Hello,

We build assembly machines for small electrical parts and need a miniature pin-style air cylinder that pushes, ejects and locates parts at each station. We would take 5,000 a year.

It should push with 10 N at 0.5 MPa, over a stroke of 12.7 mm (+1/0). The heaviest load is a 0.7 kg slide, moved both ways in any attitude at up to 150 mm/s. Light ejectors of 70 g run at up to 500 mm/s. All loads have their own guides, so the rod sees no side load and may turn. We have no room for outside stops.

Air is filtered but not oiled, at 0.12 to 0.7 MPa, and the unloaded rod must move at the low end. Proof pressure is 1.05 MPa. The machines stand indoors at 0 to 50 °C.

It mounts by a 3/8-24 UNF nose in a 9.6 mm hole, in panels 1.5 to 5 mm thick. Behind the panel there is room 20 mm wide, 20 mm high and 45 mm deep, fittings aside. In front, keep within 20 mm diameter around the rod. Hoses come from above, on No. 10-32 fittings with 4.5 mm studs and 0.5 mm gaskets. Our tools are tapped No. 4-40 and need 8 mm of thread. We add our own 4 mm round reed switches, which must sense both ends. Mass can be up to 65 g.

Our fitters should be able to change seals with hand tools. The type and maximum pressure must be readable on the side.

We are aiming at a works cost below 15 euros. I understand you have press, machining and moulding shops, and regular suppliers for castings, sintered parts, profiles, sheet metal, surface treatment and catalogue items.

Regards,
Purchasing, assembly machines

The designer's answer:

## What the stations ask of the air

Useful push is 10 N at 0.5 MPa. I allow 1.5 N for the friction of both greased seals, an estimate to be tested. The full slide may have to be lifted on the return stroke: 0.7 × 9.81 + 1.5 = 8.4 N.

The stops see two cases, with about 4.5 g of moving cylinder parts added:

- 0.7 kg at 150 mm/s: 0.5 × 0.7045 × 0.15² = 0.008 J
- 70 g at 500 mm/s: 0.5 × 0.0745 × 0.5² = 0.0093 J

I size both stops for 0.01 J plus the thrust at 0.7 MPa.

## Bore and return

| Option | Result | Verdict |
|---|---|---|
| 5 mm bore | 19.6 mm² × 0.5 = 9.8 N before friction | too weak |
| 6 mm bore | 28.3 × 0.5 = 14.1 N, 12.6 N after friction | chosen |
| 8 mm bore | 25.1 N, but only 0.4 mm of wall beside the switch channels of a 14 mm body | more force than needed, too little wall |
| Spring return | the spring must give 8.4 N, leaving 14.1 − 8.4 − 1.5 = 4.2 N of push | too weak |
| Air both ways | the 21.4 mm² rod side gives 10.7 N back | chosen |

At 0.12 MPa the air gives 3.4 N out and 2.6 N back, against 1.5 N of friction.

## One solid barrel with its nose

| Choice | Alternative | Why it loses |
|---|---|---|
| Nose and rod guide in one piece with the barrel | separate front cover | adds a turned piece, a joint and a seal against the 15 euro aim, and puts the guide in another part from the bore |
| Brass profile | aluminium profile | saves about 30 g that nobody needs, and gives softer threads for fittings that are changed often |
| Rear cover held by a retaining ring | screwed cover | needs a thread cut in the recess and another on the cover |

The body is 38.2 mm long behind the panel, 14 wide and 16.5 high. A 6.5 mm rib on top carries both ports, so the hoses come from above. A round channel on each side of the rib takes a 4 mm switch, and 1.42 mm of brass remains between channel and bore. The nose is turned from the same profile, so both channels run on through it and shave up to 0.35 mm off its thread crests.

Bore and guide are cut from the rear in one chucking. Radial play is 0.02 mm in the guide, which is 5.9 mm long, and 0.04 mm at the piston. With 0.01 mm taken off for the rod's socket, the two axes may lie 0.05 mm apart before anything binds.

## Getting air past the piston at both ends

Each port leads through a 1 mm hole into the bore. At 500 mm/s the air in it moves at 28.3 / 0.785 × 0.5 = 18 m/s, which is no restriction.

The piston seal must not run over a hole edge. With the rod fully out, the seal groove stops 3.0 mm behind the front hole, and the piston's 5.4 mm nose lets air past. At the rear, the hole opens into a 6.4 mm relief around the bumper, so the seal also passes it unsqueezed on assembly.

## Stopping without outside stops

A urethane bumper takes the blow at each end. The front one rides in a groove of the rod and meets the bore's floor; the rear one is barbed into the cover. Taking E = 25 MPa, the front one has a stiffness of 25 × 9.8 / 1.5 = 163 N/mm. With the full slide travelling downward it peaks near 85 N at 0.5 mm of squeeze. The rear one peaks near 75 N. Both are estimates to be tested. A shallow slot across each face lets air under it for the next stroke.

The travel between bumpers is 13.2 mm, the middle of the tolerance.

## Rod joint and magnet

The ground 2.96 mm shank centres in the piston, and an M2.5 × 0.35 thread drives a dog point onto the blind hole's floor. At 0.15 N m the preload is 0.15 / (0.2 × 0.0025) = 300 N, 3.5 times the blow. The blow puts at most 85 / 3.37 mm² = 25 MPa on the thread root.

A ring magnet behind the piston works the switches through the non-magnetic wall. It is clamped by a small threaded support, so the rear blow passes through the magnet: 75 / 8.7 mm² = 8.6 MPa, plus the clamping, whose torque is still to be set to suit the magnet.

## Pieces, materials and processes at 5,000 a year

| Piece | Material | Process | What it asks of the shape |
|---|---|---|---|
| Body | brass C360, nickel | profile bar, turned, drilled, reamed, honed | constant section; ports drilled before honing, so no burr meets the seal |
| Mounting nut | brass C360, nickel | turned from hexagon bar | 9/16 inch stock |
| Piston rod | stainless steel 303 | turned, centreless ground | plain shank |
| Piston | brass C360 | turned, flats milled | blind socket from one end |
| Magnet support | brass C360 | turned from hexagon bar | corners turned to clear the bore |
| Head cover | brass C360, nickel | turned | grooves a small tool can reach |
| 2 bumpers | TPU | injection moulded | flat parting face, soft barb |
| 2 switch clamps | aluminium 6063-T6, black anodised | extruded, sawn, slotted | constant section |
| Label | PET | printed, die cut | rounded corners, room for two lines |

Bought: magnet, nitrile rod and piston seals, 5 × 1 O-ring, 7 mm retaining ring and two No. 4-40 × 5/16 screws. There are no cables or hoses on the unit; fittings, exhaust throttles and switches are the customer's.

## Assembly and seal changes

1. Grease the bore and guide, and push the rod seal in from the front.
2. Fit the bumper to the rod. Fit seal, magnet and support to the piston, then screw and bond the rod in.
3. Slide a thin sleeve into the rod seal to protect its lip from the rod's thread. Push the rod group in from the rear and draw the sleeve off.
4. Fit the cover with its O-ring and bumper, then the ring.
5. Add clamps, nut and label.

For service, the ring comes out with pliers and the rod, pushed rearward, drives out the cover. The rod seal is prised out from the front.

## Check against the brief

| Target | Verdict |
|---|---|
| 10 N push at 0.5 MPa | met by calculation: 12.6 N; friction to be tested |
| Stroke 12.7 +1/0 | 13.2 mm with the bumpers free; at rest, about 0.2 mm of squeeze and the cover's 0.1 mm of play at its ring make 13.5 mm. Whether the length tolerances fit in the 0.2 mm left isn't shown; they must be added up before release |
| 0.7 kg both ways, any attitude | not shown: at 0.5 MPa, 9.2 N back after friction against 6.9 N; the 2.3 N left must also cover the slide's acceleration, its guide friction and the throttled exhaust, to be worked out and tested. Below 8.4 / 21.4 = 0.39 MPa it can't be lifted back, so the buyer must name the lowest pressure for this load |
| 150 mm/s full load, 500 mm/s with 70 g | within the 0.01 J design energy; bumpers to be tested |
| Moves at 0.12 MPa | to be tested; 2.6 N against 1.5 N |
| Proof 1.05 MPa | to be tested; the cover loads its ring with 38.5 mm² × 1.05 = 40 N |
| Unoiled air, 0 to 50 °C | greased nitrile seals chosen for it; to be tested |
| Panels 1.5 to 5 mm | met, with nothing to spare: the nut reaches the thread's end at 1.5 and is flush with the nose at 5, where the chamfers leave about two turns of full thread; the thread's 6.5 mm is therefore a minimum. The 9.525 mm nose enters the 9.6 mm hole |
| 20 × 20 × 45 behind the panel | met in size: 17.5 × 16.7 × 38.2 over the screw heads. These rise 10.7 mm above the rod's axis, 0.7 mm too far if the hole is in the middle of the height; the buyer must say where it sits |
| 20 mm diameter in front | met: nut 16.5 across corners |
| Fittings | met: ports on top, 4.0 mm of full thread for 4.5 − 0.5 = 4.0 mm of stud |
| Tool thread 8 mm | met: 10 mm |
| Switches at both ends | magnet lies under a clamp at each end, except for its last 0.5 mm at the rear; switching to be tested |
| 65 g | met: about 55 g, 45 g of it the body |
| Seals changed by hand | provided for, with pliers and the sleeve; pushing the rod seal through its 4.2 mm mouth is to be tested |
| Readable marking | met once the print, not in the model yet, is added: the label on the side is to read "Pin cylinder 6 × 12.7" over "max. 0.7 MPa", in capitals 1.5 mm high; the longer line takes about 19 of the label's 27 mm |
| Below 15 euros | not costed, which must be done before release; profile bar, one chucking for bore and guide, and the ring closure serve it |

Limits and open points:

- The rod seal's groove is half open so that the seal can be changed from the front. Only a ledge about 0.4 mm wide holds it against pressure, and this needs a test; if the seal creeps out, the nose needs a separate retainer.
- Beside the switch channels the ports have 0.6 mm of wall at the drill and about 0.4 mm at the tap's lead. Proof pressure puts only 1.05 × 2.4 / 0.4 = 6.3 MPa on it.
- The retaining ring's groove is only 0.15 mm deep. The rear blow bears on it with 75 / 2.8 mm² = 27 MPa, low for brass; wear is to be tested.
- Full load and full speed can't be combined; the exhaust throttles must be set.

Nothing holds the rod when the air is off, so a raised 0.7 kg slide can drop 13 mm onto a fitter's fingers. Each cylinder is therefore to be packed with a fitting instruction that says: "Lower or prop the slide before you shut off the air." It can't help where the air fails by itself. That risk stays open: the buyer must be asked for a pilot-operated check valve at the port or a catch on the slide.

design.py (build123d, millimetres) builds the pieces and their assembly, and ends with product, the parts list, where each made piece names the folder of its shop programs. Its other words: bodies: what moves as one, the first standing still; joins: how the copies of a body hold; joints: a tree, each at 0 in the pose drawn; flexible: thin and springy; stops: copies that meet at the end of a range; order: each copy with the way it comes from, and how far; show: about six seconds of the product at work; stands: false if it is held, hung or bolted down; mounted: what a wall, door or bench holds; yearly: how many are made in a year; spec: the ratings, loads, sizes and flows of such a product; drives: what moves each axis; tools: tool points with their payload.

FILE: design.py
"""Pin cylinder double acting, 6 mm bore, 1/2 inch stroke, magnetic piston, nose mount.

The bore lies along X. The mounting face is x = 0, and the rod runs out toward -x.
"""
from math import cos, isclose, radians, tan

from build123d import *


INCH = 25.4
BORE = 6.0
STROKE = INCH / 2
TRAVEL = STROKE + 0.5  # middle of the stroke's tolerance, +1/0

# Threads: major diameter, pitch
NOSE_D, NOSE_PITCH = 3 / 8 * INCH, INCH / 24  # 3/8-24 UNF
PORT_D, PORT_PITCH = 0.19 * INCH, INCH / 32  # No. 10-32 UNF, for miniature air fittings
TIP_D, TIP_PITCH = 0.112 * INCH, INCH / 40  # No. 4-40 UNC, passes through the rod guide
SCREW_D, SCREW_PITCH = TIP_D, TIP_PITCH  # No. 4-40 UNC, for the clamp screws
JOINT_D, JOINT_PITCH = 2.5, 0.35  # M2.5 fine, between rod and piston
STUD_D, STUD_PITCH = 2.5, 0.45  # M2.5, for the magnet support
DRILL_POINT = 118

# Body section, measured from the bore's axis
BODY_L = 25.5 + STROKE
BODY_W = 14.0
BASE_Z, LIP_Z, RIB_Z = -6.0, 2.5, 10.5
RIB_W = 6.5
BASE_CHAMFER = 2.0
CHANNEL_Y, CHANNEL_Z, CHANNEL_R = 4.85, 4.5, 2.2  # seat of a 4 mm round reed switch
EDGE_R = 0.2

# Nose
NOSE_L, NOSE_THREAD_L, NOSE_CHAMFER = 8.0, 6.5, 0.7
MOUTH_D, MOUTH_L = 4.2, 1.4  # half-open gland: the seal is pushed in square and springs out behind this ledge
MOUTH_CONE_D, MOUTH_CONE_L = 5.4, 1.0  # wider than the seal's outer lip, which it gathers
GLAND_D, GLAND_W = 5.0, 2.0  # groove of the rod seal
GUIDE_D = 3.0  # H7 after plating; drilled and reamed from the bore, in its chucking
FUNNEL_D = 3.6  # leads the rod into its guide
LEAD_IN = 0.3

# Bore and rear end
PILOT_D, PILOT_L = 5.8, 0.5  # the reamer stops short of the floor
RECESS_D = 7.0
RECESS_L = 5.2
RELIEF_D, RELIEF_L = 6.4, 1.8  # going in, the piston seal passes the rear air hole unsqueezed
BORE_LEAD_L = 0.5  # eases the piston seal into the bore
RING_LIP, RING_GROOVE_D, RING_GROOVE_W = 1.5, 7.3, 0.5  # for a 7 mm internal retaining ring

# Ports and clamp holes
PORT_INSET, PORT_MOUTH_D = 6.0, 4.9  # the fitting's gasket seals on the rib's top
PORT_THREAD_L = 4.0  # full thread, for a fitting's stud of up to 4.5 with its 0.5 gasket
PORT_TAP_L = PORT_THREAD_L + 1.2  # with the lead of a bottoming tap
PORT_DRILL_D, PORT_DRILL_L = 4.1, 6.4
AIR_HOLE_D = 1.0
PORT_XS = (PORT_INSET, BODY_L - PORT_INSET)
CLAMP_XS = (15.0, BODY_L - 14.5)
SCREW_Z, SCREW_MOUTH_D = 8.0, 3.1

# Mounting nut
NUT_AF, NUT_T, NUT_MOUTH_D = 9 / 16 * INCH, 3.0, 9.9
NUT_FACE_D, NUT_CHAMFER_ANGLE = 14.0, 20
NUT_TURN = 38
NUT_CORNER_R = NUT_AF / 2 / cos(radians(30))

# Piston rod
ROD_D = GUIDE_D - 0.04  # ground and polished
ROD_OUT, TIP_L, TIP_CHAMFER = 20.5, 10.0, 0.4
TIP_CREST_D = 2.75  # within class 2A, and under the bore of the rod seal's lip
BUMPER_GROOVE_D, BUMPER_GROOVE_W = 2.6, 1.6

# Joint of rod and piston, in depths from the piston's face. The ground shank centres it, the thread runs out
# with no neck, and the dog point seats on the hole's flat floor: 300 N on 2.8 mm2 at 0.15 N m
SOCKET_D, SOCKET_L = ROD_D + 0.02, 3.2
SHANK_IN_L, RUN_OUT_AT, JOINT_L, JOINT_TAP_L = 1.8, 2.8, 6.5, 7.1
JOINT_DRILL_D, JOINT_DRILL_L = 2.15, 7.7
DOG_D, DOG_BREAK = 2.0, 0.05
JOINT_CHAMFER = (JOINT_D - DOG_D) / 2

# Piston, magnet and magnet support
PISTON_D = BORE - 0.08  # its lands are the rod's second bearing
PISTON_L = 8.5
PISTON_NOSE_D, PISTON_NOSE_L = 5.4, 3.6  # lets the front port's air past
FLATS_AF, FLATS_L = 4.5, 3.0  # for a spanner while the rod is screwed in
PISTON_RAMP = 0.45  # 30 degrees, eases the seal on
SEAL_AT, SEAL_GROOVE_D, SEAL_GROOVE_W = 6.5, 4.0, 1.0  # the running seal crosses neither air hole
STUD_DRILL_D, STUD_CHAMFER = 2.05, 0.3
NECK_D, NECK_W = 1.85, 1.1  # thread relief of the support's stud
MAGNET_D, MAGNET_BORE, MAGNET_L = 5.5, 3.0, 3.0
STEM_D, STEM_L = MAGNET_BORE - 0.1, 1.8  # slip fit; shorter than the magnet, so the support clamps it
SUPPORT_AF, SUPPORT_D, SUPPORT_L = 5.0, 5.6, 3.5  # a hexagon for a 5 mm spanner, its corners turned
SUPPORT_STUD_L, SUPPORT_MOUTH_D, SUPPORT_CHAMFER = 4.5, 2.7, 0.35
EDGE_BREAK = 0.15

BUMPER_D, BUMPER_BORE, BUMPER_T = 5.2, 2.4, 1.5  # stretched into the rod's groove
VENT_W, VENT_DEPTH = 0.8, 0.2  # air gets under each bumper at the end of the stroke
PAD_D, PAD_T = 5.0, 1.8  # the rear bumper's head, wholly in front of the cover
DIMPLE_D, DIMPLE_DEPTH = 2.9, 0.5  # keeps the mouth of the support's thread off the urethane
PAD_SEAT_D, PAD_SEAT_L = 3.0, 1.5
PAD_STEM_D = PAD_SEAT_D + 0.1
BARB_D, BARB_L = 3.6, 0.7  # air behind the rear bumper can't blow it out
UNDERCUT_D, UNDERCUT_W = 3.7, 0.8  # takes the barb

# Head cover
COVER_D = RECESS_D - 0.06  # slip fit
COVER_L = RECESS_L - RING_LIP - RING_GROOVE_W
ORING_BORE, ORING_CORD = 5.0, 1.0
ORING_GROOVE_D, ORING_GROOVE_W = 5.4, 1.4  # 17% squeeze on the stretched cord

# Bought seals and ring
ROD_SEAL_L, ROD_SEAL_HEEL, ROD_SEAL_FLARE = 1.6, 0.95, 1.2  # lips 2.8 and 5.2 across, each bent about 0.1
ROD_SEAL_LIP, ROD_SEAL_VEE = 0.3, 0.65
CROWN_D, CROWN_W, FOOT_W, FOOT_H = 6.23, 0.5, 0.9, 0.35  # a running seal's 10% squeeze in the bore
RING_T, RING_BAND, RING_OFFSET = 0.4, 0.75, 0.15
RING_LUG_D, RING_HOLE_D, RING_LUG_ANGLE = 1.6, 0.8, 28

# Switch clamps and their screws
CLAMP_W, CLAMP_T = 7.0, 4.0
CLAMP_TOP, CLAMP_FOOT = 2.2, -5.3  # from the screw's axis
JAW_R, JAW_Y, JAW_Z = 2.0, 1.05, CHANNEL_Z - SCREW_Z  # meets a 4 mm switch 0.35 before it is screwed home
CLAMP_EDGE_R = 0.2
CLAMP_HOLE_D, CLAMP_SLOT = 3.2, 0.9  # a slot under the screw's head lets the clamp rock onto the switch
SCREW_L = 5 / 16 * INCH
HEAD_D, HEAD_H, HEAD_RIM = 5.4, 1.5, 0.25  # ASME B18.3 No. 4 button head
HEAD_FLAT_D, HEAD_R = 2.1, 3.1
KEY_AF, KEY_DEPTH = INCH / 16, 1.0

# Label
LABEL_L, LABEL_H, LABEL_T, LABEL_R = 27.0, 5.0, 0.1, 1.0
LABEL_X, LABEL_Z = 19.8, -0.5

# Places along the axis, with the rod retracted
GLAND_X = -NOSE_L + MOUTH_L
SHOULDER_X = BODY_L - RECESS_L
RING_X = SHOULDER_X + COVER_L
PAD_X = SHOULDER_X - PAD_T
SUPPORT_X = PAD_X - SUPPORT_L
MAGNET_X = SUPPORT_X - MAGNET_L
PISTON_X = MAGNET_X - PISTON_L
FLOOR_X = PISTON_X - BUMPER_T - TRAVEL
NUT_X = -NOSE_L + NOSE_THREAD_L - NUT_T
ROD_L = ROD_OUT + PISTON_X  # from the tip to the piston's face
AXIS_Z = NUT_CORNER_R * cos(radians(NUT_TURN - 30))

FROM_START = (Align.MIN, Align.MIN)
FROM_MIDDLE = (Align.CENTER, Align.MIN)


def drill_point(d):
    """Length of the cone that a twist drill leaves over diameter d."""
    return d / 2 / tan(radians(DRILL_POINT / 2))


def half_section(*corners):
    """Half the section of a round piece, from its corners as (x, diameter)."""
    with BuildSketch(mode=Mode.PRIVATE) as half:
        with BuildLine():
            Polyline(*[(x, d / 2) for x, d in corners], close=True)
        make_face()
    return half.sketch


def body_section():
    """The drawn brass profile: base, port rib and two switch channels."""
    with BuildSketch(mode=Mode.PRIVATE) as section:
        with Locations((0, BASE_Z)):
            Rectangle(BODY_W, LIP_Z - BASE_Z, align=FROM_MIDDLE)
            Rectangle(RIB_W, RIB_Z - BASE_Z, align=FROM_MIDDLE)
        chamfer(section.vertices().group_by(Axis.Y)[0], BASE_CHAMFER)
        fillet(section.vertices().filter_by(lambda v: abs(v.X) > CHANNEL_Y or v.Y > CHANNEL_Z), EDGE_R)
        Rectangle(2 * CHANNEL_Y, CHANNEL_Z, align=FROM_MIDDLE)
        with Locations((-CHANNEL_Y, CHANNEL_Z), (CHANNEL_Y, CHANNEL_Z)):
            Circle(CHANNEL_R, mode=Mode.SUBTRACT)
    return section.sketch


def clamp_section():
    """The extruded clamp: its back is at 0, its screw's axis at height 0, its jaw below."""
    with BuildSketch(mode=Mode.PRIVATE) as section:
        with Locations((0, CLAMP_FOOT)):
            Rectangle(CLAMP_T, CLAMP_TOP - CLAMP_FOOT, align=FROM_START)
            Rectangle(JAW_Y + JAW_R, JAW_Z - CLAMP_FOOT, align=FROM_START, mode=Mode.SUBTRACT)
        with Locations((JAW_Y, JAW_Z)):
            Circle(JAW_R, mode=Mode.SUBTRACT)
        fillet(section.vertices().filter_by(lambda v: not isclose(v.Y, JAW_Z)), CLAMP_EDGE_R)
    return section.sketch


def make_body():
    with BuildPart() as body:
        extrude(Plane.YZ.offset(-NOSE_L) * body_section(), amount=NOSE_L + BODY_L, dir=(1, 0, 0))
        # The nose is turned from the profile, so both channels run on through its thread.
        revolve(half_section(
            (-NOSE_L, NOSE_D - 2 * NOSE_CHAMFER), (-NOSE_L + NOSE_CHAMFER, NOSE_D), (0, NOSE_D),
            (0, 3 * RIB_Z), (-NOSE_L, 3 * RIB_Z)), Axis.X, mode=Mode.SUBTRACT)
        # Mouth, seal groove and rod guide
        revolve(half_section(
            (-NOSE_L, 0), (-NOSE_L, MOUTH_CONE_D), (-NOSE_L + MOUTH_CONE_L, MOUTH_D), (GLAND_X, MOUTH_D),
            (GLAND_X, GLAND_D), (GLAND_X + GLAND_W, GLAND_D), (GLAND_X + GLAND_W, GUIDE_D),
            (FLOOR_X - drill_point(FUNNEL_D - GUIDE_D), GUIDE_D), (FLOOR_X, FUNNEL_D), (FLOOR_X, 0)), Axis.X, mode=Mode.SUBTRACT)
        # Bore, cover recess and ring groove
        revolve(half_section(
            (FLOOR_X, 0), (FLOOR_X, PILOT_D), (FLOOR_X + PILOT_L, PILOT_D), (FLOOR_X + PILOT_L, BORE),
            (SHOULDER_X - RELIEF_L - BORE_LEAD_L, BORE), (SHOULDER_X - RELIEF_L, RELIEF_D), (SHOULDER_X, RELIEF_D),
            (SHOULDER_X, RECESS_D), (RING_X, RECESS_D), (RING_X, RING_GROOVE_D), (RING_X + RING_GROOVE_W, RING_GROOVE_D),
            (RING_X + RING_GROOVE_W, RECESS_D), (BODY_L - LEAD_IN, RECESS_D), (BODY_L, RECESS_D + 2 * LEAD_IN),
            (BODY_L, 0)), Axis.X, mode=Mode.SUBTRACT)
        # Air ports, each with its hole into the bore
        with Locations(*[(x, 0, RIB_Z) for x in PORT_XS]):
            CounterSinkHole(PORT_D / 2, PORT_MOUTH_D / 2, PORT_TAP_L, 90)
            Hole(PORT_DRILL_D / 2, PORT_DRILL_L)
            Hole(AIR_HOLE_D / 2, RIB_Z)
        # Two clamp holes right through the rib, usable from either side
        for side in (-1, 1):
            with Locations(*[Location((x, side * RIB_W / 2, SCREW_Z), (-side * 90, 0, 0)) for x in CLAMP_XS]):
                CounterSinkHole(SCREW_D / 2, SCREW_MOUTH_D / 2, RIB_W / 2, 90)
    return body.part


def make_mounting_nut():
    sink = (NUT_MOUTH_D - NOSE_D) / 2
    drop = NUT_AF / 4 * tan(radians(NUT_CHAMFER_ANGLE))
    with BuildPart() as nut:
        with BuildSketch(Plane.YZ):
            RegularPolygon(NUT_CORNER_R, 6)
        extrude(amount=NUT_T)
        # Thread, and the chamfers of both faces
        revolve(half_section(
            (0, NUT_MOUTH_D), (sink, NOSE_D), (NUT_T - sink, NOSE_D), (NUT_T, NUT_MOUTH_D), (NUT_T, NUT_FACE_D),
            (NUT_T - drop, NUT_FACE_D + NUT_AF / 2), (drop, NUT_FACE_D + NUT_AF / 2), (0, NUT_FACE_D)), Axis.X, mode=Mode.INTERSECT)
    return nut.part


def make_piston_rod():
    shank_end, thread_end, end = ROD_L + SHANK_IN_L, ROD_L + JOINT_L, ROD_L + JOINT_DRILL_L
    with BuildPart() as rod:
        revolve(half_section(
            (0, 0), (0, TIP_CREST_D - 2 * TIP_CHAMFER), (TIP_CHAMFER, TIP_CREST_D), (TIP_L, TIP_CREST_D), (TIP_L + LEAD_IN, ROD_D),
            (shank_end, ROD_D), (shank_end + LEAD_IN, JOINT_D), (thread_end - JOINT_CHAMFER, JOINT_D), (thread_end, DOG_D),
            (end - DOG_BREAK, DOG_D), (end, DOG_D - 2 * DOG_BREAK), (end, 0)), Axis.X)
        # Groove of the front bumper
        with BuildSketch():
            with Locations((ROD_L - BUMPER_GROOVE_W, BUMPER_GROOVE_D / 2)):
                Rectangle(BUMPER_GROOVE_W, ROD_D, align=FROM_START)
        revolve(axis=Axis.X, mode=Mode.SUBTRACT)
    return rod.part


def make_piston():
    stem_end = PISTON_L + STEM_L
    end = stem_end + SUPPORT_STUD_L
    with BuildPart() as piston:
        revolve(half_section(
            (0, 0), (0, PISTON_NOSE_D - 2 * EDGE_BREAK), (EDGE_BREAK, PISTON_NOSE_D), (PISTON_NOSE_L, PISTON_NOSE_D),
            (PISTON_NOSE_L + PISTON_RAMP, PISTON_D),
            (PISTON_L - EDGE_BREAK, PISTON_D), (PISTON_L, PISTON_D - 2 * EDGE_BREAK), (PISTON_L, STEM_D),
            (stem_end, STEM_D), (stem_end, NECK_D), (stem_end + NECK_W, NECK_D), (stem_end + NECK_W, STUD_D),
            (end - STUD_CHAMFER, STUD_D), (end, STUD_D - 2 * STUD_CHAMFER), (end, 0)), Axis.X)
        # Seal groove
        with BuildSketch():
            with Locations((SEAL_AT, SEAL_GROOVE_D / 2)):
                Rectangle(SEAL_GROOVE_W, BORE, align=FROM_START)
        revolve(axis=Axis.X, mode=Mode.SUBTRACT)
        # The hole for the rod is blind, so no air passes through the piston.
        revolve(half_section(
            (0, 0), (0, SOCKET_D + 2 * LEAD_IN), (LEAD_IN, SOCKET_D), (SOCKET_L, SOCKET_D),
            (SOCKET_L, JOINT_D), (JOINT_TAP_L, JOINT_D), (JOINT_TAP_L, JOINT_DRILL_D),
            (JOINT_DRILL_L, JOINT_DRILL_D), (JOINT_DRILL_L, 0)), Axis.X, mode=Mode.SUBTRACT)
        # Spanner flats
        with BuildSketch(Plane.YZ):
            Rectangle(BORE, BORE)
            Rectangle(FLATS_AF, BORE, mode=Mode.SUBTRACT)
        extrude(amount=FLATS_L, mode=Mode.SUBTRACT)
    return piston.part


def make_magnet():
    with BuildPart() as magnet:
        with BuildSketch(Plane.YZ):
            Circle(MAGNET_D / 2)
            Circle(MAGNET_BORE / 2, mode=Mode.SUBTRACT)
        extrude(amount=MAGNET_L)
        chamfer(magnet.edges().filter_by(GeomType.CIRCLE), LEAD_IN)
    return magnet.part


def make_magnet_support():
    with BuildPart() as support:
        with BuildSketch(Plane.YZ):
            Circle(SUPPORT_D / 2)
        extrude(amount=SUPPORT_L)
        chamfer(support.edges().filter_by(GeomType.CIRCLE), SUPPORT_CHAMFER)
        with Locations(*support.faces().filter_by(Axis.X)):
            CounterSinkHole(STUD_D / 2, SUPPORT_MOUTH_D / 2, SUPPORT_L, 90)
        with BuildSketch(Plane.YZ):
            RegularPolygon(SUPPORT_AF / 2, 6, major_radius=False)
        extrude(amount=SUPPORT_L, mode=Mode.INTERSECT)
    return support.part


def make_head_cover():
    with BuildPart() as cover:
        revolve(half_section(
            (0, 0), (0, COVER_D - 2 * EDGE_BREAK), (EDGE_BREAK, COVER_D), (COVER_L, COVER_D), (COVER_L, 0)), Axis.X)
        # O-ring groove
        with BuildSketch():
            with Locations((COVER_L / 2, ORING_GROOVE_D / 2)):
                Rectangle(ORING_GROOVE_W, RECESS_D, align=FROM_MIDDLE)
        revolve(axis=Axis.X, mode=Mode.SUBTRACT)
        # Seat of the rear bumper
        revolve(half_section(
            (0, 0), (0, PAD_SEAT_D + 2 * EDGE_BREAK), (EDGE_BREAK, PAD_SEAT_D), (PAD_SEAT_L - UNDERCUT_W, PAD_SEAT_D),
            (PAD_SEAT_L - UNDERCUT_W, UNDERCUT_D), (PAD_SEAT_L, UNDERCUT_D), (PAD_SEAT_L, 0)), Axis.X, mode=Mode.SUBTRACT)
    return cover.part


def make_front_bumper():
    with BuildPart() as bumper:
        with BuildSketch(Plane.YZ):
            Circle(BUMPER_D / 2)
            Circle(BUMPER_BORE / 2, mode=Mode.SUBTRACT)
        extrude(amount=BUMPER_T)
        with BuildSketch(Plane.YZ):
            Rectangle(VENT_W, 2 * BUMPER_D)
        extrude(amount=VENT_DEPTH, mode=Mode.SUBTRACT)
    return bumper.part


def make_rear_bumper():
    """A ring-faced head on a barbed stem."""
    end = PAD_T + PAD_SEAT_L
    with BuildPart() as pad:
        revolve(half_section(
            (DIMPLE_DEPTH, 0), (DIMPLE_DEPTH, DIMPLE_D), (0, DIMPLE_D), (0, PAD_D), (PAD_T, PAD_D), (PAD_T, PAD_STEM_D),
            (end - BARB_L, PAD_STEM_D), (end - BARB_L, BARB_D), (end - LEAD_IN, BARB_D), (end, BARB_D - 2 * LEAD_IN), (end, 0)), Axis.X)
        with BuildSketch(Plane.YZ):
            Rectangle(VENT_W, 2 * PAD_D)
        extrude(amount=VENT_DEPTH, mode=Mode.SUBTRACT)
    return pad.part


def make_rod_seal():
    """Lip ring at its free size; the hollow faces the pressure."""
    mean, root = (GUIDE_D + GLAND_D) / 2, ROD_SEAL_L - ROD_SEAL_VEE
    with BuildPart() as seal:
        revolve(half_section(
            (0, mean - ROD_SEAL_HEEL), (root, mean - ROD_SEAL_HEEL), (ROD_SEAL_L, mean - ROD_SEAL_FLARE),
            (ROD_SEAL_L, mean - ROD_SEAL_FLARE + 2 * ROD_SEAL_LIP), (root, mean), (ROD_SEAL_L, mean + ROD_SEAL_FLARE - 2 * ROD_SEAL_LIP),
            (ROD_SEAL_L, mean + ROD_SEAL_FLARE), (root, mean + ROD_SEAL_HEEL), (0, mean + ROD_SEAL_HEEL)), Axis.X)
    return seal.part


def make_piston_seal():
    """Double-acting ring at its free size: a round crown on a wider foot."""
    with BuildPart() as seal:
        with BuildSketch():
            with Locations((0, SEAL_GROOVE_D / 2)):
                Rectangle(FOOT_W, FOOT_H, align=FROM_MIDDLE)
                Rectangle(CROWN_W, (CROWN_D - SEAL_GROOVE_D - CROWN_W) / 2, align=FROM_MIDDLE)
            with Locations((0, (CROWN_D - CROWN_W) / 2)):
                Circle(CROWN_W / 2)
        revolve(axis=Axis.X)
    return seal.part


def make_cover_o_ring():
    with BuildPart() as ring:
        Torus((ORING_BORE + ORING_CORD) / 2, ORING_CORD / 2)
    return ring.part


def make_retaining_ring():
    """As it sits in its groove: a tapered band with two lugs for the pliers."""
    lugs = PolarLocations((RECESS_D - RING_LUG_D) / 2 + RING_OFFSET / 2, 2, 90 - RING_LUG_ANGLE, 4 * RING_LUG_ANGLE)
    with BuildPart() as ring:
        with BuildSketch(Plane.YZ):
            Circle(RING_GROOVE_D / 2)
            with Locations((0, RING_OFFSET)):
                Circle(RING_GROOVE_D / 2 - RING_BAND, mode=Mode.SUBTRACT)
            half_gap = RECESS_D * tan(radians(RING_LUG_ANGLE))
            Polygon((0, 0), (half_gap, RECESS_D), (-half_gap, RECESS_D), align=None, mode=Mode.SUBTRACT)
            with Locations(*lugs.local_locations):
                Circle(RING_LUG_D / 2)
                Circle(RING_HOLE_D / 2, mode=Mode.SUBTRACT)
        extrude(amount=RING_T)
    return ring.part


def make_switch_clamp():
    with BuildPart() as clamp:
        extrude(Plane.YZ * clamp_section(), amount=CLAMP_W / 2, both=True)
        with BuildSketch(Plane.ZX):
            with Locations((-CLAMP_SLOT / 2, 0)):
                SlotCenterToCenter(CLAMP_SLOT, CLAMP_HOLE_D)
        extrude(amount=CLAMP_T, mode=Mode.SUBTRACT)
    return clamp.part


def make_clamp_screw():
    with BuildPart() as screw:
        with BuildSketch(Plane.XZ):
            with BuildLine():
                Polyline((HEAD_FLAT_D / 2, HEAD_H), (0, HEAD_H), (0, -SCREW_L), (SCREW_D / 2 - LEAD_IN, -SCREW_L),
                         (SCREW_D / 2, LEAD_IN - SCREW_L), (SCREW_D / 2, 0), (HEAD_D / 2, 0), (HEAD_D / 2, HEAD_RIM))
                RadiusArc((HEAD_FLAT_D / 2, HEAD_H), (HEAD_D / 2, HEAD_RIM), HEAD_R)
            make_face()
        revolve(axis=Axis.Z)
        # Hexagon socket
        with BuildSketch(Plane.XY.offset(HEAD_H)):
            RegularPolygon(KEY_AF / 2, 6, major_radius=False)
        extrude(amount=-KEY_DEPTH, mode=Mode.SUBTRACT)
    return screw.part


def make_label():
    with BuildPart() as label:
        with BuildSketch():
            RectangleRounded(LABEL_L, LABEL_H, LABEL_R)
        extrude(amount=LABEL_T)
    return label.part


def on_axis(x, turn=(0, 0, 0)):
    return Location((x, 0, AXIS_Z), turn)


def thread(male, d, pitch, start, end):
    return {"male": male, "d": d, "pitch": pitch, "from": start, "to": end}


if __name__ == "__main__":
    clamp, screw = make_switch_clamp(), make_clamp_screw()
    screw_z, head_y = AXIS_Z + SCREW_Z, RIB_W / 2 + CLAMP_T
    assembly = Compound(children=[
        on_axis(0) * make_body(),  # Body-1
        on_axis(NUT_X, (NUT_TURN, 0, 0)) * make_mounting_nut(),  # Mounting nut-1
        on_axis(GLAND_X) * make_rod_seal(),  # Rod seal-1
        on_axis(-ROD_OUT) * make_piston_rod(),  # Piston rod-1
        on_axis(PISTON_X - BUMPER_T) * make_front_bumper(),  # Front bumper-1
        on_axis(PISTON_X) * make_piston(),  # Piston-1
        on_axis(PISTON_X + SEAL_AT + SEAL_GROOVE_W / 2) * make_piston_seal(),  # Piston seal-1
        on_axis(MAGNET_X) * make_magnet(),  # Magnet-1
        on_axis(SUPPORT_X) * make_magnet_support(),  # Magnet support-1
        on_axis(PAD_X) * make_rear_bumper(),  # Rear bumper-1
        on_axis(SHOULDER_X) * make_head_cover(),  # Head cover-1
        on_axis(RING_X - COVER_L / 2, (0, 90, 0)) * make_cover_o_ring(),  # Cover O-ring-1
        on_axis(RING_X, (-90, 0, 0)) * make_retaining_ring(),  # Retaining ring-1
        Location((CLAMP_XS[0], -RIB_W / 2, screw_z), (0, 0, 180)) * clamp,  # Switch clamp-1
        Location((CLAMP_XS[1], RIB_W / 2, screw_z)) * clamp,  # Switch clamp-2
        Location((CLAMP_XS[0], -head_y, screw_z), (90, 0, 0)) * screw,  # Clamp screw-1
        Location((CLAMP_XS[1], head_y, screw_z), (-90, 0, 0)) * screw,  # Clamp screw-2
        Location((LABEL_X, -BODY_W / 2, AXIS_Z + LABEL_Z), (90, 0, 0)) * make_label(),  # Label-1
    ])

REAR, FRONT = [1, 0, 0], [-1, 0, 0]

product = {
    "name": "Pin cylinder",
    "yearly": 5000,
    "pieces": {
        "Body": {"folder": "body", "material": "brass C360", "finish": "nickel",
                 "threads": [thread(True, NOSE_D, NOSE_PITCH, [-NOSE_L, 0, 0], [NOSE_THREAD_L - NOSE_L, 0, 0])]},
        "Mounting nut": {"folder": "mounting_nut", "material": "brass C360", "finish": "nickel",
                         "threads": [thread(False, NOSE_D, NOSE_PITCH, [0, 0, 0], [NUT_T, 0, 0])]},
        "Piston rod": {"folder": "piston_rod", "material": "stainless steel 303", "finish": "stainless steel",
                       "threads": [thread(True, JOINT_D, JOINT_PITCH, [ROD_L + RUN_OUT_AT, 0, 0], [ROD_L + JOINT_L, 0, 0])]},
        "Piston": {"folder": "piston", "material": "brass C360", "finish": "brass",
                   "threads": [thread(False, JOINT_D, JOINT_PITCH, [SOCKET_L, 0, 0], [JOINT_TAP_L, 0, 0]),
                               thread(True, STUD_D, STUD_PITCH, [PISTON_L + STEM_L + NECK_W, 0, 0], [PISTON_L + STEM_L + SUPPORT_STUD_L, 0, 0])]},
        "Magnet support": {"folder": "magnet_support", "material": "brass C360", "finish": "brass",
                           "threads": [thread(False, STUD_D, STUD_PITCH, [0, 0, 0], [SUPPORT_L, 0, 0])]},
        "Head cover": {"folder": "head_cover", "material": "brass C360", "finish": "nickel"},
        "Front bumper": {"folder": "front_bumper", "material": "TPU", "finish": "#d9b45a plastic"},
        "Rear bumper": {"folder": "rear_bumper", "material": "TPU", "finish": "#d9b45a plastic"},
        "Switch clamp": {"folder": "switch_clamp", "material": "aluminium 6063-T6", "finish": "black anodised"},
        "Label": {"folder": "label", "material": "PET", "finish": "#d0d0cc plastic"},
        "Magnet": {"bought": "plastic-bonded NdFeB ring magnet 5.5 x 3 x 3, axially magnetised", "material": "bonded NdFeB", "finish": "dark grey plastic", "grams": 0.3},
        "Rod seal": {"bought": "NBR lip rod seal 3 x 5 x 1.6, 80 Shore A, greased", "material": "rubber NBR", "finish": "black rubber", "grams": 0.02},
        "Piston seal": {"bought": "NBR double-acting piston seal 6 x 4 x 0.9, 60 Shore A, greased", "material": "rubber NBR", "finish": "black rubber", "grams": 0.02},
        "Cover O-ring": {"bought": "ORING 5x1", "material": "rubber NBR", "finish": "black rubber"},
        "Retaining ring": {"bought": "internal retaining ring (circlip) 7 x 0.4", "material": "spring steel", "finish": "blackened steel", "grams": 0.05, "flexible": True},
        "Clamp screw": {"bought": "ASME B18.3 No. 4-40 x 5/16 button head socket screw", "material": "steel", "finish": "blackened steel", "grams": 0.7,
                        "threads": [thread(True, SCREW_D, SCREW_PITCH, [0, 0, 0], [0, 0, -SCREW_L])]},
    },
    "bodies": {
        "barrel": ["Body-1"],
        "rod": ["Piston rod-1", "Front bumper-1", "Piston-1", "Piston seal-1", "Magnet-1", "Magnet support-1"],
    },
    "joins": [
        ["Piston rod-1", "Piston-1", "glue"],  # screwed home onto its dog point, locked with adhesive in thread and socket
        ["Magnet support-1", "Piston-1", "glue"],  # screwed onto the magnet, locked with thread adhesive
        ["Front bumper-1", "Piston rod-1", "press"],  # stretched into its groove
        ["Rear bumper-1", "Head cover-1", "snap"],
        ["Label-1", "Body-1", "glue"],  # self-adhesive
    ],
    "joints": [{"name": "stroke", "type": "slide", "on": "barrel", "moves": "rod", "at": [0, 0, AXIS_Z], "axis": FRONT, "range": [0, TRAVEL]}],
    "stops": [
        {"joint": "stroke", "at": 0, "between": ["Magnet support-1", "Rear bumper-1"]},
        {"joint": "stroke", "at": TRAVEL, "between": ["Front bumper-1", "Body-1"]},
    ],
    # Supply: filtered air at 0.12 to 0.7 MPa from the host's five-port valve; the rear port extends, the front port retracts.
    # Seals, guide and bore are greased for life with lithium soap grease. Both seals together drag about 1.5 N,
    # against 3.4 N out and 2.6 N back at 0.12 MPa.
    # No cable or board: the reed switches are sold apart.
    # Rated (0.5 MPa) and peak (0.7 MPa) are the outward forces; the way back gives 10.7 and 15.0 N
    "drives": [{"joint": "stroke", "by": ["Body-1", "Piston-1"], "rated": 14.1, "peak": 19.8, "speed": 500, "brake": False}],
    "tools": [{"on": "Piston rod-1", "at": [-ROD_OUT, 0, AXIS_Z], "payload_kg": 0.7}],
    "order": [
        {"put": ["Body-1"]},
        # Bore and guide are greased. A flat punch pushes the greased seal, lips first, down the mouth's cone into its groove.
        {"put": ["Rod seal-1"], "from": FRONT, "travel": 6},
        {"group": "rod and bumper", "steps": [
            {"put": ["Piston rod-1"]},
            {"put": ["Front bumper-1"], "from": REAR, "travel": 11},
        ]},
        {"group": "piston and rod", "steps": [
            {"put": ["Piston-1"]},
            {"put": ["Piston seal-1"], "from": FRONT, "travel": 9},  # with its groove full of grease
            {"put": ["Magnet-1"], "from": REAR, "travel": 8},
            {"put": ["Magnet support-1"], "from": REAR, "travel": 5},
            # The rod is driven by two nuts locked on its tip, against the piston's flats.
            {"put": ["@rod and bumper"], "from": FRONT, "travel": 9},
        ]},
        # A 3.0 x 3.2 fitting sleeve, slid in from the front as far as the guide, holds the seal's lip off the passing thread.
        {"put": ["@piston and rod"], "from": REAR, "travel": 62},
        {"group": "cover", "steps": [
            {"put": ["Head cover-1"]},
            {"put": ["Cover O-ring-1"], "from": FRONT, "travel": 7},  # thinly greased
            {"put": ["Rear bumper-1"], "from": FRONT, "travel": 4},
        ]},
        {"put": ["@cover"], "from": REAR, "travel": 11},
        {"put": ["Retaining ring-1"], "from": REAR, "travel": 5},
        {"put": ["Switch clamp-1"], "from": [0, -1, 0], "travel": 8},
        {"put": ["Clamp screw-1"], "from": [0, -1, 0], "travel": 10},
        {"put": ["Switch clamp-2"], "from": [0, 1, 0], "travel": 8},
        {"put": ["Clamp screw-2"], "from": [0, 1, 0], "travel": 10},
        {"put": ["Mounting nut-1"], "from": FRONT, "travel": 22},
        {"put": ["Label-1"], "from": [0, -1, 0], "travel": 5},
    ],
    "show": [
        {"move": {"stroke": TRAVEL}, "seconds": 1.5},
        {"move": {"stroke": 0}, "seconds": 1.5},
        {"move": {"stroke": TRAVEL}, "seconds": 0.75},
        {"move": {"stroke": 0}, "seconds": 0.75},
        {"move": {"stroke": TRAVEL}, "seconds": 0.75},
        {"move": {"stroke": 0}, "seconds": 0.75},
    ],
    "stands": False,
    "mounted": ["Body-1"],  # by its nose, in a panel 1.5 to 5 thick that the nut draws against the mounting face
    "spec": {
        "size": [ROD_OUT + BODY_L, None, None],
        "grams": 52,
        "mates": [["Body-1", "3/8-24"], ["Body-1", "10-32"], ["Piston rod-1", "4-40"]],
        "work": [{"drive": "stroke", "by": "fluid", "out": "stroke", "travel": TRAVEL, "newtons": 10, "rated": 14.1}],
        "loads": [{"in": "Body-1", "bar": 7}, {"joint": "stroke", "newtons": 19.8}],
        "flows": [
            {"of": "air", "bar": 7, "in": [PORT_XS[1], 0, AXIS_Z + RIB_Z - 1], "out": [PAD_X + PAD_T / 2, 0, AXIS_Z - (PAD_D + RELIEF_D) / 4], "bore": 0.8},
            {"of": "air", "bar": 7, "in": [PORT_XS[0], 0, AXIS_Z + RIB_Z - 1], "out": [PISTON_X - 3, 0, AXIS_Z - 2.2], "bore": 0.8},
        ],
    },
}
